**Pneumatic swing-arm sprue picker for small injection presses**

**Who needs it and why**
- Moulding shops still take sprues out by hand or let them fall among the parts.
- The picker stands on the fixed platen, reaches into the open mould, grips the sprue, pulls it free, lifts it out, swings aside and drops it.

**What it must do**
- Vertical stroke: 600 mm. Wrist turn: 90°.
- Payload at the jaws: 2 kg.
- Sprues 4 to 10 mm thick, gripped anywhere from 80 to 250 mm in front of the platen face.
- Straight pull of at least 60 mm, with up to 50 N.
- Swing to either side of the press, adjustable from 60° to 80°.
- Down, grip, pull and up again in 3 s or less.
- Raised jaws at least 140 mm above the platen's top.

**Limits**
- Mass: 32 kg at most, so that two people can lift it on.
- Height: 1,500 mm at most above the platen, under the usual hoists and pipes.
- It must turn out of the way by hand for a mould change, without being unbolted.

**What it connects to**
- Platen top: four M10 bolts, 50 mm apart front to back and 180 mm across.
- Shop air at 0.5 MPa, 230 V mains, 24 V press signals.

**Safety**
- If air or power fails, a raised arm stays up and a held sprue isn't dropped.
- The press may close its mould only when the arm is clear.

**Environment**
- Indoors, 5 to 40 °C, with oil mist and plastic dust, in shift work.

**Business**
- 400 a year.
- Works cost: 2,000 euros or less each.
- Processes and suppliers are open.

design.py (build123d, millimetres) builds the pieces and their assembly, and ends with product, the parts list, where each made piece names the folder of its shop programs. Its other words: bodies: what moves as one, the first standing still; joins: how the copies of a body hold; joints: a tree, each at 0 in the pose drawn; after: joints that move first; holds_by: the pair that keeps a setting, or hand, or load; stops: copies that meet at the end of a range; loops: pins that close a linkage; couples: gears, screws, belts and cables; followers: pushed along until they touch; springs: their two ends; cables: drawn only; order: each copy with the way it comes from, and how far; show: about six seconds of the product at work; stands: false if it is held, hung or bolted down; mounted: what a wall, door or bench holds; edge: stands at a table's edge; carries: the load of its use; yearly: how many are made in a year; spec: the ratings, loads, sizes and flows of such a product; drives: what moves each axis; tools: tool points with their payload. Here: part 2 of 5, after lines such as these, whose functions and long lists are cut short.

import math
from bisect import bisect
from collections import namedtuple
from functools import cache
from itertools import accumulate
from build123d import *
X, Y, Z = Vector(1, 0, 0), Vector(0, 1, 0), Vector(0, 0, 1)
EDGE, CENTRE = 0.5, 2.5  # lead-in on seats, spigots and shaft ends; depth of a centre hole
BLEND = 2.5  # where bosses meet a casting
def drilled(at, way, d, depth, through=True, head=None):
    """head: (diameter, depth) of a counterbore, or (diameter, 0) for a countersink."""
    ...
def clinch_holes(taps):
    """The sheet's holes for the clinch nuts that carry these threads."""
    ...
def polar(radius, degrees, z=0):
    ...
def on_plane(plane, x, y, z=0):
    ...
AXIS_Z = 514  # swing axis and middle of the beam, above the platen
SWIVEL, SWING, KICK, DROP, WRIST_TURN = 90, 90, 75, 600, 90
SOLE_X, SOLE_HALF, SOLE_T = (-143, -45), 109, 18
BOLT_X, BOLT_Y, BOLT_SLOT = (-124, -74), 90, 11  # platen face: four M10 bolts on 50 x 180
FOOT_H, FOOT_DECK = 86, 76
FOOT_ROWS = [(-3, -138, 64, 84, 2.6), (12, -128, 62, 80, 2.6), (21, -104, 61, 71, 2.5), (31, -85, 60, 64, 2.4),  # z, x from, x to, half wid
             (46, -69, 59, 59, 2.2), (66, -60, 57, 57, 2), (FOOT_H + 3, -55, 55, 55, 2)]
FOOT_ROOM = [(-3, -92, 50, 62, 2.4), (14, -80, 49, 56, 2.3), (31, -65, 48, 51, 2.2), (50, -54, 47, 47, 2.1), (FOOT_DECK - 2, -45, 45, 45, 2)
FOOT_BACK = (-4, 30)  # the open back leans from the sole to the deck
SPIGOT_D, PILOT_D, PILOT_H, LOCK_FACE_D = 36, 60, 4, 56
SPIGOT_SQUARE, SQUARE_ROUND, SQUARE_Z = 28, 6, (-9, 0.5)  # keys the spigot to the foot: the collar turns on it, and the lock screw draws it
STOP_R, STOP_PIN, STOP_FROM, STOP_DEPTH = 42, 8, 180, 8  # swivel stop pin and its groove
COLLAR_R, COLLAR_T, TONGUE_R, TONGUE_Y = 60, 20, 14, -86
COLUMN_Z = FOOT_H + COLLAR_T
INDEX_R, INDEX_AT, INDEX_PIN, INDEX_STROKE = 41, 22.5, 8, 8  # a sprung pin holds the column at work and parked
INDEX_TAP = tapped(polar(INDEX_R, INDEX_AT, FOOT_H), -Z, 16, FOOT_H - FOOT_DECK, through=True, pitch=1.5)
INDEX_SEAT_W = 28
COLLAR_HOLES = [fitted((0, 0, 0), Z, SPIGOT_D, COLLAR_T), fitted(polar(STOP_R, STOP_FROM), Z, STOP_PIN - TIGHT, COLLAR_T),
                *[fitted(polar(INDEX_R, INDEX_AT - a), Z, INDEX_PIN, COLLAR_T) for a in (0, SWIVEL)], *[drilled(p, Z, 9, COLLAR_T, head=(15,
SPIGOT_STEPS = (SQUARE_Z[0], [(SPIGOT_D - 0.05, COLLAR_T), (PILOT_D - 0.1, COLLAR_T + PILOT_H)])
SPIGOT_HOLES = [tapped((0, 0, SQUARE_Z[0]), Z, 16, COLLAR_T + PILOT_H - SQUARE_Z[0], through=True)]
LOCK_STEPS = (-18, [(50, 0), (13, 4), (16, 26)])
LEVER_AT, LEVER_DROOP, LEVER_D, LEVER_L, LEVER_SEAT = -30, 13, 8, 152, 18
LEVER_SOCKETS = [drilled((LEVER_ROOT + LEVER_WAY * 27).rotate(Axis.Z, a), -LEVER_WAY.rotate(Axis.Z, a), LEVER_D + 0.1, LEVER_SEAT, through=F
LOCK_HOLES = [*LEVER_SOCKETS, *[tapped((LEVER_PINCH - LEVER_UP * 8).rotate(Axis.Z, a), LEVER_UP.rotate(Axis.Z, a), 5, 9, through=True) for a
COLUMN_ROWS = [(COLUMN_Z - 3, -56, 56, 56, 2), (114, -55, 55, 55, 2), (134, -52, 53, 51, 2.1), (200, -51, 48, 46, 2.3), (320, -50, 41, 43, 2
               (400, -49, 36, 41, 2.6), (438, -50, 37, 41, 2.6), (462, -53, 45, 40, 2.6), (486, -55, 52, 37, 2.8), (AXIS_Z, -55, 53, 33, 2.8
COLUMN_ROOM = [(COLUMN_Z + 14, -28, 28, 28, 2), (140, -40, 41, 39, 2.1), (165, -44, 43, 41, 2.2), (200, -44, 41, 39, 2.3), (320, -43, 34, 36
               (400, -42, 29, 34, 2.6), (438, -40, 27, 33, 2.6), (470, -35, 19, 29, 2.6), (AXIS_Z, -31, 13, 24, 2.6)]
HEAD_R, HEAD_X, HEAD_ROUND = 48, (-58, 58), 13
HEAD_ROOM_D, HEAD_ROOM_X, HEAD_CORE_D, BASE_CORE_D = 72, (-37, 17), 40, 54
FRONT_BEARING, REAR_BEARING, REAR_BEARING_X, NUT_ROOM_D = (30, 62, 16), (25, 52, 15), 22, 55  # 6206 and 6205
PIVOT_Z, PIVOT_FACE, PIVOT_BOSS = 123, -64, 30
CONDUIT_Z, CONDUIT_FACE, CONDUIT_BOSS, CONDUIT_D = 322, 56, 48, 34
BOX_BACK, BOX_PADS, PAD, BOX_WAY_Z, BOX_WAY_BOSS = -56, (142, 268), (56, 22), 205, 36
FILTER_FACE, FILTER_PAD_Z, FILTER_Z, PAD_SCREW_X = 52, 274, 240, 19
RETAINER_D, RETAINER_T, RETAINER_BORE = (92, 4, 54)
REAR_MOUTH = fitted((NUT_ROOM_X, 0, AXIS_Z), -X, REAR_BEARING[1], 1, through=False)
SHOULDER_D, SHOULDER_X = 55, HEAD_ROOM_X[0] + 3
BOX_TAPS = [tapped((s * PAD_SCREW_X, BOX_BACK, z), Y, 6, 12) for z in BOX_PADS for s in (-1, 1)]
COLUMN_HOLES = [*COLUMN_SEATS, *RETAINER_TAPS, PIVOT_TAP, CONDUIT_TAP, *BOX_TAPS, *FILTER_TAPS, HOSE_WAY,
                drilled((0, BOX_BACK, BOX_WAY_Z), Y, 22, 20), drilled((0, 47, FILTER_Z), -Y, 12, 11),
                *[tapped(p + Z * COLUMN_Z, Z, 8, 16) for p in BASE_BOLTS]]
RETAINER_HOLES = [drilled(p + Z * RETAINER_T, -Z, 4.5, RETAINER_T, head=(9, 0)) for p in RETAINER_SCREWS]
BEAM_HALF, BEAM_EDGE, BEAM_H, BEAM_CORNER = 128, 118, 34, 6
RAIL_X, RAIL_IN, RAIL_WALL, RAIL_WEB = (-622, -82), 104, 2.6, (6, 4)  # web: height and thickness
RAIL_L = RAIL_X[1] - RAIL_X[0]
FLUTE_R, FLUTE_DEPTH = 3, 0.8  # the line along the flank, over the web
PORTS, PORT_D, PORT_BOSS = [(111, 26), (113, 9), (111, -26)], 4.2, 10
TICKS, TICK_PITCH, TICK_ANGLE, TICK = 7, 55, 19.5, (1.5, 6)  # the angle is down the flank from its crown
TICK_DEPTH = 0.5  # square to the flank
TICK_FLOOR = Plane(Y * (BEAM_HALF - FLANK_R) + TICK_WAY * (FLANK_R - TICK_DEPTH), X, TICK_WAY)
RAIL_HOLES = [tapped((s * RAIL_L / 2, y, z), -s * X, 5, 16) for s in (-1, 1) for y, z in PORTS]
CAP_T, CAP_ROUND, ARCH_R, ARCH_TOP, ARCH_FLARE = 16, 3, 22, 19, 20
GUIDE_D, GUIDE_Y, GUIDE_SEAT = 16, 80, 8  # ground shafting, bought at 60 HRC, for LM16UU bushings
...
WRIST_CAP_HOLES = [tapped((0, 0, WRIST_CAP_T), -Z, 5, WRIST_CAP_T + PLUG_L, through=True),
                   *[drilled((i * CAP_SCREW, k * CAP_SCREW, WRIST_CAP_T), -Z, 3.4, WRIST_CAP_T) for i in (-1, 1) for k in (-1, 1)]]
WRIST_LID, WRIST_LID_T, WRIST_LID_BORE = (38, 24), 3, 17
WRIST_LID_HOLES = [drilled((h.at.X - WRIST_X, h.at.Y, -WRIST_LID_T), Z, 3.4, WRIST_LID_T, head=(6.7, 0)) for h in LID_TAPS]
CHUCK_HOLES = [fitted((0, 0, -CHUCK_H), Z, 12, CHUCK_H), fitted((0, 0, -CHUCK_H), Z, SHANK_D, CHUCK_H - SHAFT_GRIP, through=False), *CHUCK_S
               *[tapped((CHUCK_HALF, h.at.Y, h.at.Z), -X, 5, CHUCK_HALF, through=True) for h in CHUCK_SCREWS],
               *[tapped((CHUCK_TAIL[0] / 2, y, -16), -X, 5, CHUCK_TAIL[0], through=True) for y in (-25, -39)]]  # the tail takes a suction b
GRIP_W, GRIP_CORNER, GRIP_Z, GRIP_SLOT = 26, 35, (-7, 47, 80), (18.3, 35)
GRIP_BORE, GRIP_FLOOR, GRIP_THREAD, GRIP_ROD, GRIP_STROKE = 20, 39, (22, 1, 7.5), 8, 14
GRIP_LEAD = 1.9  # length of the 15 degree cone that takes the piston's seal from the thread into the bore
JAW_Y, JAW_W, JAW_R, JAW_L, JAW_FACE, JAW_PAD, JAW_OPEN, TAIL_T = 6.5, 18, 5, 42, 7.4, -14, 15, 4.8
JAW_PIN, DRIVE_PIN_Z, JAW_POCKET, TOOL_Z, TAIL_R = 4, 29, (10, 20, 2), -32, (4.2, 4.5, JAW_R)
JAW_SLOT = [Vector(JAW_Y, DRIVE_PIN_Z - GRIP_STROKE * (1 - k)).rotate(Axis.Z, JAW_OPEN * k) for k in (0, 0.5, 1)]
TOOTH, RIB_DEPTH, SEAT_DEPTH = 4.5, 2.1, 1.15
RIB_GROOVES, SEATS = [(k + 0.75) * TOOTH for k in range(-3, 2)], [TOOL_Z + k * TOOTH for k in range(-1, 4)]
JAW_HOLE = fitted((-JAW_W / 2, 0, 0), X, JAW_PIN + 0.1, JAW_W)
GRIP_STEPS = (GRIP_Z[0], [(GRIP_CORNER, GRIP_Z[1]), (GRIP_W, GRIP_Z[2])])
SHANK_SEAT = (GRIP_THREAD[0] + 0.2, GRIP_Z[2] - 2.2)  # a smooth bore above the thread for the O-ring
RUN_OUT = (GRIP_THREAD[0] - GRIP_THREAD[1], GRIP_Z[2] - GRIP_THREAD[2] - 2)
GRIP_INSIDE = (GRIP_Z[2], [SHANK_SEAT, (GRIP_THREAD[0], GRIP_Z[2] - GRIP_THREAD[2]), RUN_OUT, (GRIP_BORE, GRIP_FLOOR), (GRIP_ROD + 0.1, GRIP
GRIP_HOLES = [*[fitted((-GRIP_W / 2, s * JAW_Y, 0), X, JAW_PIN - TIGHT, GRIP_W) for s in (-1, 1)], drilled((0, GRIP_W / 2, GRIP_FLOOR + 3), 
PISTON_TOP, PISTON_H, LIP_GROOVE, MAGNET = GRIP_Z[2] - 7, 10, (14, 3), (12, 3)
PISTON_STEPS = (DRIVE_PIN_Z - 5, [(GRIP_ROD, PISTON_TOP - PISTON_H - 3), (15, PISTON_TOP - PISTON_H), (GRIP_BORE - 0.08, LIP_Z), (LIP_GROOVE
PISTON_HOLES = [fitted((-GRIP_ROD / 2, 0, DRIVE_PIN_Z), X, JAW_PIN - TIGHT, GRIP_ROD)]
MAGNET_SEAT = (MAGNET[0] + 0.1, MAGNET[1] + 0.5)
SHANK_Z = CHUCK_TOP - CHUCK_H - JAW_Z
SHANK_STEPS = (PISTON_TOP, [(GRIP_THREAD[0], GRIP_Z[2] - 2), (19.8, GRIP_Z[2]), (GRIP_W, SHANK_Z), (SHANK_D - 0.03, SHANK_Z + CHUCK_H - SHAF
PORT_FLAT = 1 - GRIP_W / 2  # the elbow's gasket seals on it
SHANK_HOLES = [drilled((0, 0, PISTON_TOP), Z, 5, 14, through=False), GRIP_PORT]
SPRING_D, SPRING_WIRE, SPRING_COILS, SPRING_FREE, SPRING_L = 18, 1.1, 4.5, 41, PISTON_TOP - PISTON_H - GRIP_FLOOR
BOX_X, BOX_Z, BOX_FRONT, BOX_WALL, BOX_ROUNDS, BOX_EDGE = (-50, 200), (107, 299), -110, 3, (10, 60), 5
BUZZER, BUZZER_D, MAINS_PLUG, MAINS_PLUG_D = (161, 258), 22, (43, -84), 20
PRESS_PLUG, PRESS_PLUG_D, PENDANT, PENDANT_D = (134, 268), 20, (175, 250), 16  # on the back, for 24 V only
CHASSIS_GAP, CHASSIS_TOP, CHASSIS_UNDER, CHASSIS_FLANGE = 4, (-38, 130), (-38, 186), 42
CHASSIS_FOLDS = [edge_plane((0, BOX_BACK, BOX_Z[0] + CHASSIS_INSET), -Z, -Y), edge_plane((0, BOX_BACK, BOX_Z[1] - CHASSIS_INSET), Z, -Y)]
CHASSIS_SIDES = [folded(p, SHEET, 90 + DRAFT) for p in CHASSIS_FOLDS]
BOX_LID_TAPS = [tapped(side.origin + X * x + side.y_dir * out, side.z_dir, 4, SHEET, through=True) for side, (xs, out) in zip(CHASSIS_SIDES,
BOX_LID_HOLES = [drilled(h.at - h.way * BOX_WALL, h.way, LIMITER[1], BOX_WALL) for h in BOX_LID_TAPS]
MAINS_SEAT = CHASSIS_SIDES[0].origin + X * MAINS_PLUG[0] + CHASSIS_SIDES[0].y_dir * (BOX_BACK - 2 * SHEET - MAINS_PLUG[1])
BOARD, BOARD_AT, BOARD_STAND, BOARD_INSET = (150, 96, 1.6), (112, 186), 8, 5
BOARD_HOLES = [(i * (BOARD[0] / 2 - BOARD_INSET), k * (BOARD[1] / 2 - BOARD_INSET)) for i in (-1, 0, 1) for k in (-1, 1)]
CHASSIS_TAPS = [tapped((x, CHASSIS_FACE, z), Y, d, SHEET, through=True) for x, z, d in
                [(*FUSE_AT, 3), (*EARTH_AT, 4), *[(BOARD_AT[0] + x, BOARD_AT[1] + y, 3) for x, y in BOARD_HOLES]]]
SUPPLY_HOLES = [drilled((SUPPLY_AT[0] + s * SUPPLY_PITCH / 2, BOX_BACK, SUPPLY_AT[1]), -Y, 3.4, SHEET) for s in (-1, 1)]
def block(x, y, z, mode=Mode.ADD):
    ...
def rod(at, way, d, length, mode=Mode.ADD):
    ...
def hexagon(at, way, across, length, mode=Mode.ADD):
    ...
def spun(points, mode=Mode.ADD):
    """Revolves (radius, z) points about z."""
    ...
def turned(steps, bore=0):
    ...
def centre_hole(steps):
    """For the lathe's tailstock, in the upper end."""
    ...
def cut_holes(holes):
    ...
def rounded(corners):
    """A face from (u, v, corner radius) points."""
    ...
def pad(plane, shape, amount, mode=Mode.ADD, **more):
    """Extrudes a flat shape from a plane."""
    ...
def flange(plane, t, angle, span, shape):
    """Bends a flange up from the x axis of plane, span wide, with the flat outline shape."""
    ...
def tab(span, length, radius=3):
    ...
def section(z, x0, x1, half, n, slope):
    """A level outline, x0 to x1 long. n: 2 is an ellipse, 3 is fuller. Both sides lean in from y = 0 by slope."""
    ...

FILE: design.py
def flowing(rows, slope=0.0, count=24):
    """A smooth upright body through rows (z, x from, x to, half width, fullness), lofted at even steps."""
    steps = [math.hypot(b[0] - a[0], max(abs(v - u) for u, v in zip(a[1:4], b[1:4]))) for a, b in zip(rows, rows[1:])]
    rates = [[(v - u) / h for u, v in zip(a, b)] for a, b, h in zip(rows, rows[1:], steps)]
    slopes = [rates[0], *([2 * p * q / (p + q) if p * q > 0 else 0 for p, q in zip(a, b)] for a, b in zip(rates, rates[1:])), rates[-1]]
    wires = []
    for i in range(count):
        s, k = i * sum(steps) / (count - 1), 0
        while k < len(steps) - 1 and s > steps[k]:
            s, k = s - steps[k], k + 1
        t, h = s / steps[k], steps[k]
        row = [(1 + 2 * t) * (1 - t) ** 2 * a + t * (1 - t) ** 2 * h * p + t * t * (3 - 2 * t) * b + t * t * (t - 1) * h * q
               for a, b, p, q in zip(rows[k], rows[k + 1], slopes[k], slopes[k + 1])]
        wires.append(section(*row, slope))
    return Solid.make_loft(wires)


def across_x(x):
    """The plane on which (y, z) outlines are drawn."""
    return Plane.YZ.offset(x)


def across_y(y):
    """The plane on which (x, z) outlines are drawn; it faces -y."""
    return Plane.XZ.offset(-y)


# ================================================================ Foot and swivel
@cache
def foot_skin(stock=0):
    """The foot's outside, with stock on its sole and deck."""
    with BuildPart() as skin:
        add(flowing(FOOT_ROWS))
        plan = rounded([(SOLE_X[0], -SOLE_HALF, 5), (SOLE_X[1], -SOLE_HALF, 5), (SOLE_X[1], SOLE_HALF, 5), (SOLE_X[0], SOLE_HALF, 5)])
        pad(Plane.XY.offset(-3), plan, SOLE_T + 3, taper=2)
        block((-200, 200), (-200, 200), (-stock, FOOT_H + stock), Mode.INTERSECT)
    return skin.part


@cache
def foot_room(below=3):
    """The hollow under the deck, and the open back through which the lock lever swings."""
    with BuildPart() as room:
        add(flowing(FOOT_ROOM, count=12))
        fillet(room.edges().group_by(Axis.Z)[-1], 3)
        lean = (FOOT_BACK[1] - FOOT_BACK[0]) / (FOOT_DECK - 2)
        with BuildSketch(Plane.XY.offset(-below)):
            with Locations((FOOT_BACK[0] - lean * below, 0)):
                Rectangle(100 + lean * below - FOOT_BACK[0], 190, align=(Align.MIN, Align.CENTER))
        with BuildSketch(Plane.XY.offset(FOOT_DECK - 3)):
            with Locations((FOOT_BACK[1], 0)):
                Rectangle(94 - FOOT_BACK[1], 178, align=(Align.MIN, Align.CENTER))
        loft()
    return room.part


def stop_groove():
    with BuildSketch() as groove:
        SlotArc(CenterArc((0, 0), STOP_R, STOP_FROM, SWIVEL, mode=Mode.PRIVATE), STOP_PIN + 0.2)
    return groove.sketch


def bolt_slots():
    with BuildSketch() as slots:
        with Locations([(x, s * (BOLT_Y + 15)) for x in BOLT_X for s in (-1, 1)]):
            SlotCenterToCenter(30, BOLT_SLOT, rotation=90)
    return slots.sketch


def spigot_square(less=0):
    with BuildSketch() as square:
        RectangleRounded(SPIGOT_SQUARE - less, SPIGOT_SQUARE - less, SQUARE_ROUND)
    return square.sketch


def index_seat():
    """The face for the index plunger's nut; it runs into the lock face."""
    with BuildSketch() as face:
        with Locations(polar(INDEX_R * 3 / 4, INDEX_AT)):
            SlotCenterToCenter(INDEX_R / 2, INDEX_SEAT_W, rotation=INDEX_AT)
    return face.sketch


def make_foot():
    with BuildPart() as foot:
        add(foot_skin())
        add(foot_room(), mode=Mode.SUBTRACT)
        pad(Plane.XY, bolt_slots(), SOLE_T + 1, Mode.SUBTRACT)
        pad(Plane.XY.offset(FOOT_H - STOP_DEPTH), stop_groove(), STOP_DEPTH, Mode.SUBTRACT)
        rod((0, 0, FOOT_DECK), -Z, LOCK_FACE_D, 5, Mode.SUBTRACT)
        pad(Plane.XY.offset(FOOT_DECK), index_seat(), -5, Mode.SUBTRACT)
        pad(Plane.XY.offset(FOOT_DECK), spigot_square(), FOOT_H - FOOT_DECK, Mode.SUBTRACT)
        cut_holes([INDEX_TAP])
    return foot.part


def belt(circles):
    """The outline of a belt round circles (x, y, radius), given anticlockwise."""
    runs = []
    for (ax, ay, ar), (bx, by, br) in zip(circles, circles[1:] + circles[:1]):
        out = polar(1, math.degrees(math.atan2(by - ay, bx - ax) - math.acos((ar - br) / math.hypot(bx - ax, by - ay))))
        runs.append((Vector(ax, ay) + out * ar, Vector(bx, by) + out * br))
    with BuildSketch() as face:
        with BuildLine():
            for (a, b), (c, _) in zip(runs, runs[1:] + runs[:1]):
                Line(a, b)
                TangentArc(b, c, tangent=b - a)
        make_face()
    return face.sketch


def make_collar():
    with BuildPart() as collar:
        pad(Plane.XY, belt([(0, 0, COLLAR_R), (0, TONGUE_Y, TONGUE_R)]), COLLAR_T)
        cut_holes(COLLAR_HOLES)
    return collar.part


def make_spigot():
    with BuildPart() as spigot:
        turned(SPIGOT_STEPS)
        with BuildSketch(Plane.XY.offset(SQUARE_Z[0])):
            Circle(SPIGOT_D)
            add(spigot_square(0.06), mode=Mode.SUBTRACT)
        extrude(amount=SQUARE_Z[1] - SQUARE_Z[0], mode=Mode.SUBTRACT)
        cut_holes(SPIGOT_HOLES)
    return spigot.part


def make_lock_screw():
    with BuildPart() as screw:
        turned(LOCK_STEPS)
        cut_holes(LOCK_HOLES)
        with Locations(*[Plane(h.at + h.way * h.depth, z_dir=h.way) for h in LEVER_SOCKETS]):  # the point of a 118 degree drill
            Cone(LEVER_SOCKETS[0].d / 2, 0, 0.3 * LEVER_SOCKETS[0].d, align=(Align.CENTER, Align.CENTER, Align.MIN), mode=Mode.SUBTRACT)
    return screw.part


def make_lock_lever():
    with BuildPart() as lever:
        turned((0, [(LEVER_D, LEVER_L)]))
    return lever.part


# ================================================================ Column
def pad_outline(width, height):
    with BuildSketch() as face:
        SlotOverall(width, height) if width > height else Circle(width / 2)
    return face.sketch


COLUMN_PADS = [*[(BOX_BACK, z, PAD) for z in BOX_PADS], (BOX_BACK, BOX_WAY_Z, (BOX_WAY_BOSS, BOX_WAY_BOSS)), (FILTER_FACE, FILTER_PAD_Z, PAD)]


@cache
def column_skin(stock=0):
    """The column's outside, with stock on its machined faces."""
    with BuildPart() as skin:
        add(flowing(COLUMN_ROWS, LEAN, 36))
        with BuildSketch(Plane.XY.offset(AXIS_Z)):
            add(rounded([(HEAD_X[0] - stock, 0, 0), (HEAD_X[1], 0, 0), (HEAD_X[1], HEAD_R, HEAD_ROUND), (HEAD_X[0] - stock, HEAD_R, 0)]))
        revolve(axis=Axis((0, 0, AXIS_Z), X))
        fillet(skin.edges(Select.NEW), BLEND)
        if stock:
            rod((HEAD_X[1] + stock, 0, AXIS_Z), -X, 2 * (HEAD_R - HEAD_ROUND + 1), 2 * stock)
        for x, z, way, d in ((PIVOT_FACE - stock, PIVOT_Z, X, PIVOT_BOSS), (CONDUIT_FACE + stock, CONDUIT_Z, -X, CONDUIT_BOSS)):
            with Locations(Plane((x, 0, z), Y, way)):
                Cylinder(d / 2, 35, align=(Align.CENTER, Align.CENTER, Align.MIN))
            fillet(skin.edges(Select.NEW), BLEND)
        for y, z, size in COLUMN_PADS:
            out = math.copysign(1, y)
            pad(Plane((0, y - out * 26, z), X, out * Y), pad_outline(size[0] + 2, size[1] + 2), 26 + stock, taper=2)
            fillet(skin.edges(Select.NEW), BLEND)
        block((-99, 99), (-99, 99), (COLUMN_Z - 9, COLUMN_Z - stock), Mode.SUBTRACT)
    return skin.part


@cache
def column_room(prints=5):
    """The hollow that takes the hoses and cables, open at the base and at both ends of the head."""
    with BuildPart() as room:
        add(flowing(COLUMN_ROOM, LEAN, 30))
        rod((0, 0, COLUMN_Z - prints), Z, BASE_CORE_D, prints + 18)
        with BuildSketch(Plane.XY.offset(AXIS_Z)):
            add(rounded([(HEAD_X[0] - prints, 0, 0), (HEAD_X[1] + prints, 0, 0), (HEAD_X[1] + prints, HEAD_CORE_D / 2, 0), (HEAD_ROOM_X[1], HEAD_CORE_D / 2, 0),
                         (HEAD_ROOM_X[1], HEAD_ROOM_D / 2, 5), (HEAD_ROOM_X[0], HEAD_ROOM_D / 2, 5), (HEAD_ROOM_X[0], RETAINER_BORE / 2 - 2, 0), (HEAD_X[0] - prints, RETAINER_BORE / 2 - 2, 0)]))
        revolve(axis=Axis((0, 0, AXIS_Z), X))
    return room.part


def make_column():
    with BuildPart() as column:
        add(column_skin())
        add(column_room(), mode=Mode.SUBTRACT)
        rod((HEAD_X[0], 0, AXIS_Z), X, SHOULDER_D, SHOULDER_X - HEAD_X[0], Mode.SUBTRACT)
        cut_holes([*COLUMN_HOLES, REAR_MOUTH])
    return column.part


def make_retainer():
    with BuildPart() as ring:
        with BuildSketch():
            Circle(RETAINER_D / 2)
            Circle(RETAINER_BORE / 2, mode=Mode.SUBTRACT)
        extrude(amount=RETAINER_T)
        cut_holes(RETAINER_HOLES)
    return ring.part


def keyway():
    with BuildSketch() as slot:
        SlotOverall(KEY[2], KEY[0], rotation=90)
    return slot.sketch


KEY_FLOOR = Plane((0, FRONT_BEARING[0] / 2 - 4, KEY_X), -X, Y)


def make_swing_shaft():
    with BuildPart() as shaft:
        turned(SHAFT_STEPS)
        centre_hole(SHAFT_STEPS)
        pad(KEY_FLOOR, keyway(), 5, Mode.SUBTRACT)
    return shaft.part


def sleeve(steps, bore):
    with BuildPart() as ring:
        turned(steps, bore)
    return ring.part


def make_shaft_spacer():
    r, mouth, floor = SPACER_RECESS[0] / 2, SPACER_STEPS[0], SPACER_STEPS[0] + SPACER_RECESS[1]
    with BuildPart() as spacer:
        turned(SPACER_STEPS, SPACER_BORE)
        spun([(0, mouth), (r + EDGE, mouth), (r, mouth + EDGE), (r, floor), (SPACER_BORE / 2 + SPACER_LEAD, floor), (SPACER_BORE / 2, floor + SPACER_LEAD),
              (0, floor + SPACER_LEAD)], Mode.SUBTRACT)
    return spacer.part


# ================================================================ Beam
@cache
def beam_outline():
    with BuildSketch() as face:
        with BuildLine():
            for s in (-1, 1):
                ThreePointArc((s * BEAM_EDGE, -BEAM_H), (s * BEAM_HALF, 0), (s * BEAM_EDGE, BEAM_H))
                Line((-BEAM_EDGE, s * BEAM_H), (BEAM_EDGE, s * BEAM_H))
        make_face()
        fillet(face.vertices(), BEAM_CORNER)
    return face.sketch


@cache
def rail_section():
    with BuildSketch() as outside:
        add(beam_outline())
        with Locations((RAIL_IN, 0)):
            Rectangle(40, 80, align=(Align.MIN, Align.CENTER), mode=Mode.INTERSECT)
        fillet(outside.vertices().group_by(Axis.X)[0], 1)
    with BuildSketch() as voids:
        add(outside.sketch)
        offset(amount=-RAIL_WALL)
        with Locations(PORTS):
            Circle(PORT_BOSS / 2, mode=Mode.SUBTRACT)
        with Locations((BEAM_HALF - 12, RAIL_WEB[0])):
            Rectangle(30, RAIL_WEB[1], mode=Mode.SUBTRACT)
        with Locations([(RAIL_IN + 6, s * (BEAM_H - 4)) for s in (-1, 1)]):
            Rectangle(30, 8, mode=Mode.SUBTRACT)
    with BuildSketch() as face:
        add(outside.sketch)
        add([void for void in voids.faces() if void.area > 20], mode=Mode.SUBTRACT)
        with Locations((BEAM_HALF + FLUTE_R - FLUTE_DEPTH - 0.3, RAIL_WEB[0])):
            Circle(FLUTE_R, mode=Mode.SUBTRACT)
        with Locations(PORTS):
            Circle(PORT_D / 2, mode=Mode.SUBTRACT)
    return face.sketch


def ticks():
    with BuildSketch() as marks:
        with GridLocations(TICK_PITCH, 0, TICKS, 1):
            SlotOverall(TICK[1], TICK[0], rotation=90)
    return marks.sketch


def make_rail():
    with BuildPart() as rail:
        pad(across_x(-RAIL_L / 2), rail_section(), RAIL_L)
        pad(TICK_FLOOR, ticks(), 2 * TICK_DEPTH, Mode.SUBTRACT)
        cut_holes(RAIL_HOLES)
    return rail.part


def cap_outline():
    with BuildSketch() as face:
        add(beam_outline())
        add(rounded([(-ARCH_R, -BEAM_H - 5, 0), (ARCH_R, -BEAM_H - 5, 0), (ARCH_R, ARCH_TOP, ARCH_R - 1), (-ARCH_R, ARCH_TOP, ARCH_R - 1)]), mode=Mode.SUBTRACT)
        fillet([v for v in face.vertices() if abs(v.X) < ARCH_R + 1 and v.Y < 1 - BEAM_H], ARCH_FLARE)
    return face.sketch


def make_end_cap():
    with BuildPart() as cap:
        pad(across_x(RAIL_X[0] - CAP_T), cap_outline(), CAP_T)
        fillet(cap.edges().group_by(Axis.X)[0], CAP_ROUND)
        cut_holes(CAP_HOLES)
    return cap.part


def hub_outline():
    return rounded([(-HUB_HALF, -BEAM_H, 0), (HUB_HALF, -BEAM_H, 0), (HUB_HALF, HUB_TOP, 4), (-HUB_HALF, HUB_TOP, 4)])


def bracket_outline():
    with BuildSketch() as face:
        add(beam_outline())
        add(hub_outline())
        fillet([v for v in face.vertices() if abs(abs(v.X) - HUB_HALF) + abs(v.Y - BEAM_H) < 0.1], 10)
    return face.sketch


def make_swing_bracket():
    with BuildPart() as bracket:
        pad(across_x(RAIL_X[1]), bracket_outline(), BRACKET_BACK - RAIL_X[1])
        pad(across_x(HUB_FRONT), hub_outline(), RAIL_X[1] - HUB_FRONT)
        rod((BRACKET_BACK, 0, 0), X, HUB_BOSS_D, HEAD_X[0] - BRACKET_BACK)
        cut_holes(BRACKET_HOLES)
        block((HUB_FRONT, HEAD_X[0]), (0, KEYWAY_TOP), (-KEY[0] / 2, KEY[0] / 2), Mode.SUBTRACT)
    return bracket.part


def make_guide_shaft():
    with BuildPart() as shaft:
        turned((0, [(GUIDE_D, GUIDE_L)]))
        cut_holes(GUIDE_HOLES)
    return shaft.part


def stop_outline():
    return rounded([(STOP_Y[0], -STOP_HALF, 6), (STOP_Y[1], -STOP_HALF, 1), (STOP_Y[1], STOP_HALF, 1), (STOP_Y[0], STOP_HALF, 6)])


def make_kick_stop():
    with BuildPart() as stop:
        pad(across_x(-STOP_T / 2), stop_outline(), STOP_T)
        cut_holes(STOP_HOLES)
        block((-STOP_T / 2, STOP_T / 2), (0, STOP_Y[1]), (-SLIT / 2, SLIT / 2), Mode.SUBTRACT)
    return stop.part


def on_slot(degrees, radius=SLOT_R):
    """(y, z) on the link's slot, from the swing axis."""
    return Vector(radius * math.sin(math.radians(degrees)), SLOT_CENTRE + radius * math.cos(math.radians(degrees)))


def link_slot():
    with BuildSketch() as slot:
        SlotArc(ThreePointArc(on_slot(-SLOT_ANGLE), on_slot(0), on_slot(SLOT_ANGLE), mode=Mode.PRIVATE), SLOT_W)
    return slot.sketch


def make_swing_link():
    lobe, neck = on_slot(LOBE_ANGLE), Vector(LINK_NECK)
    shoulder = lobe + (neck - lobe).normalized().rotate(Axis.Z, -math.degrees(math.acos(LOBE_R / (neck - lobe).length))) * LOBE_R
    with BuildPart() as link:
        with BuildSketch(across_x(HUB_FRONT - LINK_T)):
            with BuildLine():
                under = RadiusArc(on_slot(0, SLOT_R - LOBE_R), on_slot(LOBE_ANGLE, SLOT_R - LOBE_R), SLOT_R - LOBE_R)
                TangentArc(under @ 1, shoulder, tangent=under % 1)
                FilletPolyline(shoulder, neck, (HUB_HALF - 4, LINK_TOP), (0, LINK_TOP), radius=12)
                mirror(about=Plane.YZ)
            make_face()
            add(link_slot(), mode=Mode.SUBTRACT)
        extrude(amount=LINK_T, dir=X)
        cut_holes(LINK_HOLES)
    return link.part


def flats(across, z):
    for s in (-1, 1):
        block((-20, 20), (s * across / 2, s * 20), z, Mode.SUBTRACT)


def make_link_stud():
    with BuildPart() as stud:
        turned(STUD_STEPS)
        centre_hole(STUD_STEPS)
        flats(PIN_FLATS, (JOURNAL[1], JOURNAL[1] + STUD_FLATS_L))
        cut_holes([JOURNAL_TAP])
    return stud.part


def make_pivot_pin():
    with BuildPart() as pin:
        turned(PIVOT_STEPS)
        flats(PIN_FLATS, (JOURNAL[1], PIVOT_SEAT))
        cut_holes([JOURNAL_TAP])
    return pin.part


def clamp_outline():
    low, high = CLAMP_Z
    return rounded([(-CLAMP_HALF, low, 2), (CLAMP_HALF, low, 2), (CLAMP_HALF, high, 2), (-CLAMP_HALF, high, 2)])


def make_kick_clamp():
    with BuildPart() as clamp:
        pad(across_x(0), clamp_outline(), CLAMP_T)
        block((CLAMP_WEB, CLAMP_T), (-CLAMP_GAP / 2, CLAMP_GAP / 2), CLAMP_Z, Mode.SUBTRACT)
        cut_holes(CLAMP_HOLES)
        for s in (-1, 1):
            block((0, CLAMP_T), (s * GUIDE_Y, s * CLAMP_HALF), (-SLIT / 2, SLIT / 2), Mode.SUBTRACT)
    return clamp.part


# ================================================================ Carriage
def boss_outline(z):
    """The guide boss at height z: it narrows by 1 degree from the parting."""
    less = abs(z) * math.tan(math.radians(1))
    x, near, far, rib, corner = BOSS_X - less, BOSS_Y[0] + less, BOSS_Y[1] - less, RIB_R - less, BOSS_ROUND - less
    tip, (low, high) = ABSORBER[0] + rib, (ABSORBER[1] - rib, ABSORBER[1] + rib)
    return Pos(0, 0, z) * rounded([(-x, near, corner), (x, near, corner), (x, low, 4 + less), (tip, low, rib - 1), (tip, high, rib - 1), (x, high, 4 + less), (x, far, corner), (-x, far, corner)])


@cache
def carriage_casting(stock=0):
    """The carriage as it is cast, parted at z = 0, with stock on its machined faces."""
    front, back = DECK_X[0] - stock, DECK_X[1] + stock
    with BuildPart() as casting:
        with BuildSketch(across_x(front - 10)) as deck:
            Rectangle(2 * GUIDE_Y, 2 * DECK_T)
            with Locations((-GUIDE_Y, 0), (GUIDE_Y, 0)):
                Circle(BARREL_R)
            Circle(JOINT_BOSS_R)
            fillet([v for v in deck.vertices() if abs(v.Y) > 1], 5)
        extrude(amount=back - front + 20)
        loft([boss_outline(z) for z in (BOSS_Z[0] - stock, 0, BOSS_Z[1] + stock)], ruled=True)
        fillet(casting.edges(Select.NEW), BLEND)
        for x, y in PLATE_POSTS:
            pad(Plane.XY, Pos(x, y) * pad_outline(POST_D + 3, POST_D + 3), BOSS_Z[1] + stock, taper=2)
            fillet(casting.edges(Select.NEW), BLEND)
        for p in MOUNT_SCREWS:
            loft([Pos(p.X, RAM_Y + p.Y, z) * pad_outline(d, d) for z in (MOUNT_LUG[1], 0, BOSS_Z[1] + stock) for d in [MOUNT_LUG[0] + 2 - 2 * abs(z) * LEAN]], ruled=True)
            fillet([e for e in casting.edges(Select.NEW) if e.bounding_box().min.Z < BOSS_Z[1] - 1], BLEND)
        pad(Plane((POINTER_POST[0], POINTER_POST[1] + 10, 0), Y, -Z), pad_outline(POST_D + 23, POST_D + 3), -POINTER_Z, taper=2)
        block((front, back), (-200, 200), (-200, 200), Mode.INTERSECT)
    return casting.part


def mount_outline(more=0):
    waist = (0, 0, MOUNT_R + more)
    with BuildSketch() as face:
        add(belt([circle for p in MOUNT_SCREWS for circle in (waist, (p.X, p.Y, MOUNT_EAR + more))]))
    return face.sketch


def make_cylinder_flange():
    with BuildPart() as mount:
        pad(Plane.XY, mount_outline(), MOUNT_T)
        cut_holes(MOUNT_HOLES)
    return mount.part


def ram_pocket():
    with BuildSketch() as pocket:
        with Locations((0, RAM_Y)):
            add(mount_outline(1))
            with Locations((PORT_WINDOW[0] / 2, 0)):
                SlotOverall(-PORT_WINDOW[0], PORT_WINDOW[1])
    return pocket.sketch


CARRIAGE_FLATS = {"lock": ((-26, LOCK_FACE), (-50, 50), (LOCK_Z - 28, LOCK_Z + 28)),
                  "keeper": ((-30, 30), (-50, KEEPER_FACE), (BOSS_Z[0] - 9, BOSS_Z[0] + KEEPER_H + 4)),
                  "bend": ((-30, 30), (-50, KEEPER_FACE + SHEET), (BOSS_Z[0] - 9, BOSS_Z[0] + SHEET))}


def make_carriage():
    with BuildPart() as carriage:
        add(carriage_casting())
        pad(Plane.XY.offset(MOUNT_Z), ram_pocket(), BOSS_Z[1] - MOUNT_Z, Mode.SUBTRACT)
        rod((0, RAM_Y, NOSE_ROOM[1]), Z, NOSE_ROOM[0], MOUNT_Z - NOSE_ROOM[1], Mode.SUBTRACT)
        rod((*ABSORBER, BOSS_Z[0]), Z, RIB_SEAT_D, RIB_STEP, Mode.SUBTRACT)
        for flat in CARRIAGE_FLATS.values():
            block(*flat, Mode.SUBTRACT)
        cut_holes(CARRIAGE_HOLES + CARRIAGE_TAPS)
    return carriage.part


def make_kick_spacer():
    return sleeve(KICK_SPACER_STEPS, KICK_SPACER_BORE)


def make_drop_spacer():
    return sleeve(DROP_SPACER_STEPS, DROP_SPACER_BORE)


def make_keeper():
    span = (-KEEPER_W / 2, KEEPER_W / 2)
    with BuildPart() as keeper:
        pad(KEEPER_FOLD, tab(span, -KEEPER_H), SHEET)
        flange(KEEPER_FOLD, SHEET, 90, span, tab(span, KEEPER_LIP, 2))
        cut_holes(KEEPER_HOLES)
    return keeper.part


def make_pointer():
    span = (-POINTER_W / 2, POINTER_W / 2)
    with BuildPart() as pointer:
        pad(POINTER_FOLD, tab(span, -23), POINTER_T)
        flange(POINTER_FOLD, POINTER_T, POINTER_RISE, span, tab(span, POINTER_RUN, 0))
        with BuildSketch() as eye:
            add(tab(span, POINTER_H, POINTER_W / 2 - 0.5))
            with Locations((0, POINTER_H - 4 - POINTER_SLOT[1] / 2)):
                SlotOverall(POINTER_SLOT[1], POINTER_SLOT[0], rotation=90, mode=Mode.SUBTRACT)
        flange(POINTER_KNEE, POINTER_T, 90 - POINTER_RISE, span, eye.sketch)
        rod((*POINTER_POST, POINTER_Z), -Z, 5.5, POINTER_T, Mode.SUBTRACT)
    return pointer.part

def make_carriage_plate():
    low, high = FOOT_FOLD.origin.Z, TOP_FOLD.origin.Z
    half = [(BACK_NECK, low, 0), (BACK_NECK, FLANGE_Z[0] - 10, 0), (BACK_HALF, FLANGE_Z[0], 0), (BACK_HALF, FLANGE_Z[1], 0), (BACK_HALF - 14, high - 3, 0), (RELIEF_W / 2 + 3, high - 3, 0), (RELIEF_W / 2, high, 0)]
    with BuildPart() as plate:
        pad(across_x(BACK_X - SHEET), rounded(half + [(-y, z, r) for y, z, r in half[::-1]]), SHEET)
        near, far = [(s * FLANGE_Z[0], s * FLANGE_Z[1]) for s in (-1, 1)]
        wing = [(-KNOB_Z + WING[1] / 2, FLANGE_L, 3), (-KNOB_Z + WING[1] / 2, WING[0], 5), (-KNOB_Z - WING[1] / 2, WING[0], 5), (-KNOB_Z - WING[1] / 2, FLANGE_L, 3)]
        flange(BACK_FOLDS[0], SHEET, 90 + DRAFT, near, rounded([(near[1], 0, 0), (near[0], 0, 0), (near[0], FLANGE_L, 3), *wing, (near[1], FLANGE_L, 3)]))
        flange(BACK_FOLDS[1], SHEET, 90 + DRAFT, far, tab(far, FLANGE_L))
        with BuildSketch() as foot:
            add(tab((-BACK_NECK, BACK_NECK), 28))
            with Locations((RAM_Y - 6, 25)):
                RectangleRounded(34, 40, 4, mode=Mode.SUBTRACT)
            with Locations([(y, FLANGE_START - x) for x, y in PLATE_POSTS]):
                Circle(3.3, mode=Mode.SUBTRACT)
        flange(FOOT_FOLD, SHEET, 90, (-BACK_NECK, BACK_NECK), foot.sketch)
        span = (-RELIEF_W / 2, RELIEF_W / 2)
        flange(TOP_FOLD, SHEET, 90, span, tab(span, RELIEF_RUN, 0))
        flange(TAB_FOLD, SHEET, RELIEF_TILT, span, tab(span, RELIEF_TAB, 10))
        rod(on_plane(RELIEF_SEAT, 0, RELIEF_AT), RELIEF_SEAT.z_dir, RELIEF_THREAD + 0.3, SHEET, Mode.SUBTRACT)
        cut_holes(KNOB_HOLES + clinch_holes(CARRIAGE_PLATE_TAPS))
    return plate.part


def shell_body(side, half, taper_along, radius, wall):
    """A cover's outside, or the room inside its wall: the side outline between two drafted flanks, with rounded edges."""
    rim = Vector(side[0][0], 0, side[0][1])
    with BuildPart() as body:
        with BuildSketch(Plane.XZ):
            corners = [Vector(u, v) for u, v, _ in side]
            ends = [p + (p - q).normalized() * 12 for p, q in ((corners[0], corners[1]), (corners[-1], corners[-2]))]
            add(rounded([(ends[0].X, ends[0].Y, 0), *side[1:-1], (ends[1].X, ends[1].Y, 0)]))
            if wall:
                offset(amount=-wall, kind=Kind.INTERSECTION)
        extrude(amount=half + 5, both=True)
        for s in (-1, 1):
            split(bisect_by=Plane(rim + Y * s * (half - wall), z_dir=Y * s + taper_along * LEAN), keep=Keep.BOTTOM)
        flanks = [f for f in body.faces() if f.geom_type == GeomType.PLANE and abs(f.normal_at().Y) > 0.9]
        fillet([e for f in flanks for e in f.edges() if (e.center() - rim).dot(taper_along) > 0], radius - wall)
        if not wall:
            split(bisect_by=Plane(rim, z_dir=taper_along))
    return body.part


def notch(width, depth, radius):
    """A drafted slot that is open at v = 0, with rounded inner corners."""
    flare = width / 2 + (depth + 3) * 0.03
    return rounded([(-flare, -3, 0), (flare, -3, 0), (width / 2, depth, radius), (-width / 2, depth, radius)])


@cache
def cover_body(wall=0):
    return shell_body(COVER_SIDE, COVER_HALF, -X, COVER_ROUND, wall)


@cache
def cover_slots():
    """Slots for the speed controls, the strain relief and the hoses, all open at the rim."""
    with BuildPart() as slots:
        pad(Plane((COVER_RIM, -COVER_HALF + 12, KNOB_Z), -Z, -Y).reverse(), notch(KNOB_SLOT - 3, COVER_RIM - KNOB_X[0] + 14, 9), -15)
        pad(Plane((COVER_RIM, 0, 205), Y, Z), notch(RELIEF_SLOT, COVER_RIM - RELIEF_END + 13, 13), 35)
        pad(Plane((COVER_RIM, HOSE_NOTCH[0] - 3, 205), Y, Z), notch(HOSE_NOTCH[1] + 4, COVER_RIM - HOSE_NOTCH[2], 4), 35)
        pad(Plane((COVER_RIM, 0, 30), Y, Z), notch(FLOOR_NOTCH[0], COVER_RIM - FLOOR_NOTCH[1], 8), 22)
    return slots.part


def make_carriage_cover():
    with BuildPart() as cover:
        add(cover_body())
        add(cover_body(COVER_WALL), mode=Mode.SUBTRACT)
        add(cover_slots(), mode=Mode.SUBTRACT)
        cut_holes(COVER_HOLES)
    return cover.part


# ================================================================ Hood
@cache
def hood_body(wall=0):
    return shell_body(HOOD_SIDE, HOOD_HALF, Z, HOOD_ROUND, wall)


@cache
def hood_slots():
    """The step that clears the column, the hose notches and the slot for the conduit's gland."""
    with BuildPart() as slots:
        step, high = HOOD_STEP
        pad(across_y(80), rounded([(step - 4, HOOD_RIM - 3, 0), (100, HOOD_RIM - 3, 0), (100, high, 0), (step + 2, high, 5)]), 160)
        pad(Plane((sum(HOOD_NOTCH[:2]) / 2, 80, HOOD_RIM), X, -Y), notch(HOOD_NOTCH[1] - HOOD_NOTCH[0], HOOD_NOTCH[2] - HOOD_RIM, 7), 160)
        pad(Plane((70, 0, HOOD_RIM), Y, X), notch(HOOD_GLAND_SLOT, HOOD_GLAND_Z + HOOD_GLAND_SLOT / 2 - HOOD_RIM, 22), 30)
    return slots.part


def make_hood():
    with BuildPart() as hood:
        add(hood_body())
        add(hood_body(HOOD_WALL), mode=Mode.SUBTRACT)
        add(hood_slots(), mode=Mode.SUBTRACT)
        cut_holes(HOOD_HOLES)
    return hood.part


def make_valve_plate():
    wide = TRAY_BACK[0] / 2
    half = [(TRAY_X[0], TRAY_NECK, 5), (TRAY_FLANGE_X[0] - 9, TRAY_NECK, 0), (TRAY_FLANGE_X[0], TRAY_HALF, 0), (TRAY_FLANGE_X[1], TRAY_HALF, 0), (TRAY_X[1], wide, 0)]
    with BuildPart() as plate:
        with BuildSketch(Plane.XY.offset(HUB_TOP)):
            add(rounded(half + [(x, -y, r) for x, y, r in half[::-1]]))
            with Locations(PLATE_SCREWS):
                Circle(2.75, mode=Mode.SUBTRACT)
        extrude(amount=SHEET, dir=Z)
        for fold in TRAY_FOLDS:
            span = [x * fold.x_dir.X for x in TRAY_FLANGE_X]
            flange(fold, SHEET, 90 + DRAFT, span, tab(span, TRAY_FLANGE))
        flange(TRAY_BACK_FOLD, SHEET, 90, (-wide, wide), tab((-wide, wide), TRAY_BACK[1], 16))
        rod((TRAY_X[1], 0, HOOD_GLAND_Z), X, 32.4, 9, Mode.SUBTRACT)
        cut_holes(clinch_holes(VALVE_PLATE_TAPS))
    return plate.part


# ================================================================ Arm and wrist
def make_guide_tube():
    with BuildPart() as tube:
        with BuildSketch():
            Circle(TUBE_D / 2)
            Circle(TUBE_D / 2 - TUBE_WALL, mode=Mode.SUBTRACT)
        extrude(amount=TUBE_L)
        cut_holes(TUBE_HOLES)
    return tube.part


def ring_outline(striker=False):
    with BuildSketch() as face:
        add(belt([(0, 0, RING_R), (STRIKER_REACH, 0, STRIKER_R)])) if striker else Circle(RING_R)
        add(rounded([(-RING_EAR[0] / 2, -RING_EAR[1], 2), (RING_EAR[0] / 2, -RING_EAR[1], 2), (RING_EAR[0] / 2, 0, 0), (-RING_EAR[0] / 2, 0, 0)]))
        fillet([v for v in face.vertices() if -RING_R < v.Y < -1 and abs(v.X) < RING_R], 5.5)
    return face.sketch


def make_stop_collar():
    with BuildPart() as collar:
        pad(Plane.XY, ring_outline(), RING_H)
        pad(Plane.XY, ring_outline(striker=True), STRIKER_T)
        cut_holes(RING_HOLES)
        block((-SLIT / 2, SLIT / 2), (-RING_EAR[1], 0), (0, RING_H), Mode.SUBTRACT)
    return collar.part


def make_stop_sleeve():
    with BuildPart() as stop:
        turned(SLEEVE_STEPS)
        flats(SLEEVE_FLATS[0], (0, SLEEVE_FLATS[1]))
        cut_holes(SLEEVE_HOLES)
    return stop.part


def make_catch_cone():
    with BuildPart() as cone:
        spun([(0, 0), (CONE_D / 2 - EDGE, 0), (CONE_D / 2, EDGE), (CONE_D / 2, CONE_FOOT), (CONE_TIP / 2, CONE_H), (0, CONE_H)])
        cut_holes(CONE_HOLES)
    return cone.part


def make_rod_coupling():
    with BuildPart() as coupling:
        turned(COUPLING_STEPS)
        flats(COUPLING_FLATS[0], COUPLING_FLATS[1:])
        cut_holes(COUPLING_HOLES)
    return coupling.part


def wrist_outline():
    front, back = RACK_X - BARREL_W / 2, RACK_X + BARREL_W / 2
    return rounded([(EAR_X, EAR_Y[0], 1), (front, EAR_Y[0], 3.2), (front, BARREL_Y[0], 0), (back, BARREL_Y[0], 0), (back, BARREL_Y[1], 0),
                    (ROD_EAR_X, BARREL_Y[1], 1), (ROD_EAR_X, EAR_Y[1], 3.2), (EAR_X, EAR_Y[1], 1)])


def wrist_boss():
    (x0, x1), (y0, y1) = WRIST_BOSS
    return rounded([(x0 - 2, y0, 4), (x1, y0, 4), (x1, y1, 8), (x0, y1, 8), (x0, EAR_Y[1], 0), (x0 - 2, EAR_Y[1] - 6, 0)])


def make_wrist_body():
    with BuildPart() as body:
        pad(Plane.XY.offset(WRIST_UNDER), wrist_outline(), WRIST_TOP - WRIST_UNDER)
        pad(Plane.XY.offset(WRIST_LOW), wrist_boss(), WRIST_UNDER - WRIST_LOW)
        rod((WRIST_X, 0, WRIST_LOW), Z, PINION_ROOM_D, UPPER_BEARING_Z - 1 - WRIST_LOW, Mode.SUBTRACT)
        for y, way in zip(BARREL_Y, (Y, -Y)):
            rod((RACK_X, y, RACK_Z), way, *SEAL_RECESS, Mode.SUBTRACT)
            with Locations(Plane((RACK_X, y, RACK_Z), z_dir=way).offset(SEAL_RECESS[1])):
                Cone(RACK_D / 2 + RACK_LEAD[0], RACK_D / 2, RACK_LEAD[1], align=(Align.CENTER, Align.CENTER, Align.MIN), mode=Mode.SUBTRACT)
        cut_holes(WRIST_HOLES)
        block((EAR_X, 0), (TUBE_Y - SLIT / 2, TUBE_Y + SLIT / 2), (WRIST_UNDER, WRIST_TOP), Mode.SUBTRACT)
    return body.part


def make_wrist_cap():
    with BuildPart() as cap:
        with BuildSketch():
            RectangleRounded(BARREL_W, BARREL_W, WRIST_CAP_ROUND)
        extrude(amount=WRIST_CAP_T)
        spun([(0, 0), (PLUG_D / 2, 0), (PLUG_D / 2, EDGE - PLUG_L), (PLUG_D / 2 - EDGE, -PLUG_L), (0, -PLUG_L)])
        cut_holes(WRIST_CAP_HOLES)
    return cap.part


def make_wrist_lid():
    with BuildPart() as lid:
        with BuildSketch(Plane.XY.offset(-WRIST_LID_T)):
            with Locations((0, -0.5)):
                RectangleRounded(*WRIST_LID, 5)
            Circle(WRIST_LID_BORE / 2, mode=Mode.SUBTRACT)
        extrude(amount=WRIST_LID_T)
        cut_holes(WRIST_LID_HOLES)
    return lid.part


def make_wrist_rack():
    """The wrist's piston: its teeth face -x."""
    flank, pitch_x = math.tan(math.radians(20)), MODULE - RACK_D / 2
    half = lambda depth: (math.pi * MODULE / 2 + BACKLASH) / 2 - depth * flank
    with BuildPart() as rack:
        turned(RACK_STEPS)
        centre_hole(RACK_STEPS)
        with BuildSketch(Plane.XZ):
            with Locations([(pitch_x, -RACK_Y + k * math.pi * MODULE) for k in RACK_GAPS]):
                Polygon((-1.5, -half(-1.5)), (1.25, -half(1.25)), (1.25, half(1.25)), (-1.5, half(-1.5)), align=None)
        extrude(amount=RACK_D, both=True, mode=Mode.SUBTRACT)
    return rack.part


def tooth_gap():
    """One involute gap of the pinion, about the -x axis."""
    base, root = PITCH_R * math.cos(math.radians(20)), PITCH_R - 1.25 * MODULE
    involute = lambda r: math.degrees(math.sqrt((r / base) ** 2 - 1) - math.acos(base / r))
    half = lambda r: 90 / TEETH + math.degrees(BACKLASH / 2 / PITCH_R) + involute(r) - involute(PITCH_R)
    radii = [base + (PITCH_R + 1.2 * MODULE - base) * (k / 5) ** 1.5 for k in range(6)]
    with BuildSketch() as gap:
        with BuildLine():
            sides = [Spline(*[polar(r, 180 + s * half(r)) for r in radii]) for s in (-1, 1)]
            Polyline(sides[0] @ 0, polar(root, 180 - half(base)), polar(root, 180 + half(base)), sides[1] @ 0)
            Line(sides[0] @ 1, sides[1] @ 1)
        make_face()
    return gap.sketch


def make_wrist_pinion():
    with BuildPart() as pinion:
        turned(PINION_STEPS)
        with BuildSketch(Plane.XY.offset(PINION_FACE[0])):
            with PolarLocations(0, TEETH):
                add(tooth_gap())
        extrude(amount=PINION_FACE[1] - PINION_FACE[0], dir=Z, mode=Mode.SUBTRACT)
    return pinion.part


def chuck_outline():
    return rounded([(-CHUCK_HALF, CHUCK_Y[0], 2.5), (CHUCK_HALF, CHUCK_Y[0], 2.5), (CHUCK_HALF, CHUCK_Y[1], 1), (-CHUCK_HALF, CHUCK_Y[1], 1)])


def chuck_with_tail():
    half, tip = CHUCK_TAIL[0] / 2, CHUCK_TAIL[1]
    with BuildSketch() as face:
        add(chuck_outline())
        add(rounded([(-half, tip, 1), (half, tip, 1), (half, 0, 0), (-half, 0, 0)]))
        fillet([v for v in face.vertices() if abs(abs(v.X) - half) + abs(v.Y - CHUCK_Y[0]) < 0.1], 3.2)
    return face.sketch


def make_chuck_clamp():
    top, under = CHUCK_TAIL[2:]
    with BuildPart() as clamp:
        pad(Plane.XY.offset(-CHUCK_H), chuck_outline(), CHUCK_H)
        pad(Plane.XY.offset(-under), chuck_with_tail(), under - top)
        cut_holes(CHUCK_HOLES)
        block((-SLIT / 2, SLIT / 2), (0, CHUCK_Y[1]), (-CHUCK_H, 0), Mode.SUBTRACT)
    return clamp.part


# ================================================================ Gripper
def make_gripper_shank():
    with BuildPart() as shank:
        turned(SHANK_STEPS)
        block((-GRIP_W / 2, GRIP_W / 2), (-GRIP_W, PORT_FLAT), (GRIP_Z[2], SHANK_Z), Mode.SUBTRACT)
        cut_holes(SHANK_HOLES)
    return shank.part


def pin_guide():
    """The slots in the cheeks keep the drive pin from turning under the two jaws' tails."""
    with BuildSketch() as slot:
        with Locations((0, DRIVE_PIN_Z - GRIP_STROKE / 2)):
            SlotCenterToCenter(GRIP_STROKE + 1, JAW_PIN + 0.1, rotation=90)
    return slot.sketch


def make_gripper_body():
    with BuildPart() as body:
        turned(GRIP_STEPS)
        block((-GRIP_W / 2, GRIP_W / 2), (-GRIP_W / 2, GRIP_W / 2), (GRIP_Z[0], GRIP_Z[2]), Mode.INTERSECT)
        top, rows = GRIP_INSIDE
        for d, floor in rows:
            rod((0, 0, top), -Z, d, top - floor, Mode.SUBTRACT)
        block((-GRIP_SLOT[0] / 2, GRIP_SLOT[0] / 2), (-GRIP_W, GRIP_W), (GRIP_Z[0], GRIP_SLOT[1]), Mode.SUBTRACT)
        spun([(0, top), (SHANK_SEAT[0] / 2 + EDGE, top), (SHANK_SEAT[0] / 2, top - EDGE), (0, top - EDGE)], Mode.SUBTRACT)
        spun([(0, RUN_OUT[1]), (RUN_OUT[0] / 2, RUN_OUT[1]), (GRIP_BORE / 2, RUN_OUT[1] - GRIP_LEAD), (0, RUN_OUT[1] - GRIP_LEAD)], Mode.SUBTRACT)
        pad(across_x(-GRIP_W / 2), pin_guide(), GRIP_W, Mode.SUBTRACT)
        cut_holes(GRIP_HOLES)
    return body.part


def make_gripper_piston():
    with BuildPart() as piston:
        turned(PISTON_STEPS)
        rod(Z * PISTON_TOP, -Z, *MAGNET_SEAT, Mode.SUBTRACT)
        cut_holes(PISTON_HOLES)
    return piston.part


def make_gripper_spring():
    with BuildPart() as spring:
        with BuildSketch():
            Circle(SPRING_D / 2)
            Circle(SPRING_D / 2 - SPRING_WIRE, mode=Mode.SUBTRACT)
        extrude(amount=SPRING_L)
    return spring.part


def jaw_finger():
    with BuildSketch() as face:
        Circle(JAW_R)
        add(rounded([(-JAW_R, -JAW_L, 1), (JAW_FACE, -JAW_L, 0.5), (JAW_FACE, JAW_PAD, 0), (JAW_R, JAW_PAD / 2, 0), (JAW_R, 0, 0), (-JAW_R, 0, 0)]))
    return face.sketch


def jaw_slot():
    with BuildSketch() as slot:
        arc = Edge.make_three_point_arc(*JAW_SLOT)
        SlotArc(Edge.make_three_point_arc(arc @ 0 - (arc % 0) * 0.3, arc @ 0.5, arc @ 1 + (arc % 1) * 0.3), JAW_PIN + 0.1)
    return slot.sketch


def vee(depth, angle):
    """A groove's section, with its root at the origin."""
    half = (depth + 1) * math.tan(math.radians(angle / 2))
    return rounded([(0, 0, 0), (half, depth + 1, 0), (-half, depth + 1, 0)])


def jaw_pocket():
    with BuildSketch() as pocket:
        with Locations((0, 5 - JAW_L + JAW_POCKET[1] / 2)):
            RectangleRounded(*JAW_POCKET[:2], 3.2)
    return pocket.sketch


def jaw_tail():
    return belt([(0, 0, JAW_R), *[(p.X, p.Y, r) for p, r in zip(JAW_SLOT, TAIL_R)]])


def make_jaw():
    """Shut, with its pivot on the x axis. The curved slot in its tail takes the piston's pin."""
    with BuildPart() as jaw:
        pad(across_x(-JAW_W / 2), jaw_finger(), JAW_W)
        pad(across_x(JAW_W / 2 - TAIL_T), jaw_tail(), TAIL_T)
        pad(across_x(0), jaw_slot(), JAW_W, Mode.SUBTRACT)
        pad(across_y(JAW_POCKET[2] - JAW_R), jaw_pocket(), JAW_POCKET[2], Mode.SUBTRACT)
        for x in RIB_GROOVES:
            pad(Plane((x, JAW_FACE - RIB_DEPTH, -JAW_L), X, Z), vee(RIB_DEPTH, 90), JAW_L + JAW_PAD / 2, Mode.SUBTRACT)
        for z in SEATS:
            pad(Plane((-JAW_W / 2, JAW_FACE - SEAT_DEPTH, z), -Z, X), vee(SEAT_DEPTH, 120), JAW_W, Mode.SUBTRACT)
        cut_holes([JAW_HOLE])
    return jaw.part


# ================================================================ Control box
def box_outline(inset=0):
    (x0, x1), (z0, z1), (small, large) = BOX_X, BOX_Z, [r - inset for r in BOX_ROUNDS]
    return rounded([(x0 + inset, z0 + inset, small), (x1 - inset, z0 + inset, small), (x1 - inset, z1 - inset, large), (x0 + inset, z1 - inset, small)])


@cache
def box_body(wall=0):
    past = 2 if wall else 0
    with BuildPart() as body:
        pad(across_y(BOX_BACK + past), box_outline(wall - past * LEAN), BOX_BACK + past - BOX_FRONT - wall, taper=DRAFT)
        fillet(body.edges().group_by(Axis.Y)[0], BOX_EDGE - wall)
    return body.part


@cache
def box_slots():
    with BuildPart() as slots:
        pad(Plane((MAINS_PLUG[0], BOX_BACK, BOX_Z[0] + 9), X, -Z), notch(MAINS_PLUG_D + 10, BOX_BACK - MAINS_PLUG[1] + 15, 14), 12)
    return slots.part


BUZZER_HOLE = drilled((BUZZER[0], BOX_FRONT, BUZZER[1]), Y, BUZZER_D + 0.5, BOX_WALL)


def make_box_lid():
    with BuildPart() as lid:
        add(box_body())
        add(box_body(BOX_WALL), mode=Mode.SUBTRACT)
        add(box_slots(), mode=Mode.SUBTRACT)
        cut_holes(BOX_LID_HOLES + [BUZZER_HOLE])
    return lid.part


def make_box_chassis():
    (x0, x1), low, high = (BOX_X[0] + CHASSIS_GAP, BOX_X[1] - CHASSIS_GAP), CHASSIS_FOLDS[0].origin.Z, CHASSIS_FOLDS[1].origin.Z
    with BuildPart() as chassis:
        with BuildSketch(across_y(BOX_BACK)):
            add(rounded([(CHASSIS_UNDER[0], low, 0), (CHASSIS_UNDER[1], low, 0), (x1, low + 4, 0), (x1, high - 1, BOX_ROUNDS[1] - 5), (CHASSIS_TOP[1] + 3, high - 1, 0),
                         (CHASSIS_TOP[1], high, 0), (CHASSIS_TOP[0], high, 0), (x0, high - 4, 0), (x0, low + 4, 0)]))
            with Locations([(h.at.X, h.at.Z) for h in BOX_TAPS]):
                Circle(3.3, mode=Mode.SUBTRACT)
            with Locations((0, BOX_WAY_Z)):
                Circle(12, mode=Mode.SUBTRACT)
            for centre, d in ((PRESS_PLUG, PRESS_PLUG_D), (PENDANT, PENDANT_D)):
                with Locations(centre):
                    Circle(d / 2 + 0.15, mode=Mode.SUBTRACT)
        extrude(amount=SHEET, dir=-Y)
        for fold, ends in zip(CHASSIS_FOLDS, (CHASSIS_UNDER, CHASSIS_TOP)):
            span = [x * fold.x_dir.X for x in ends]
            flange(fold, SHEET, 90 + DRAFT, span, tab(span, CHASSIS_FLANGE))
        rod(MAINS_SEAT, CHASSIS_SIDES[0].z_dir, MAINS_PLUG_D + 0.3, SHEET, Mode.SUBTRACT)
        cut_holes(clinch_holes(BOX_LID_TAPS + CHASSIS_TAPS) + SUPPLY_HOLES)
    return chassis.part


def make_board():
    with BuildPart() as board:
        with BuildSketch():
            Rectangle(*BOARD[:2])
            with Locations(BOARD_HOLES):
                Circle(1.6, mode=Mode.SUBTRACT)
        extrude(amount=BOARD[2])
    return board.part


# ================================================================ Standard parts
def shank(d, length, top=0):
    tip = min(0.12 * d, 0.6)
    return [(0, -length), (d / 2 - tip, -length), (d / 2, tip - length), (d / 2, top)]


@cache
def cap_screw(d, length):
    head, key = {3: (5.5, 2.5), 4: (7, 3), 5: (8.5, 4), 6: (10, 5), 8: (13, 6)}[d]
    with BuildPart() as screw:
        spun([*shank(d, length), (head / 2, 0), (head / 2, 0.9 * d), (head / 2 - 0.09 * d, d), (0, d)])
        hexagon(Z * d, -Z, key, 0.55 * d, Mode.SUBTRACT)
    return screw.part
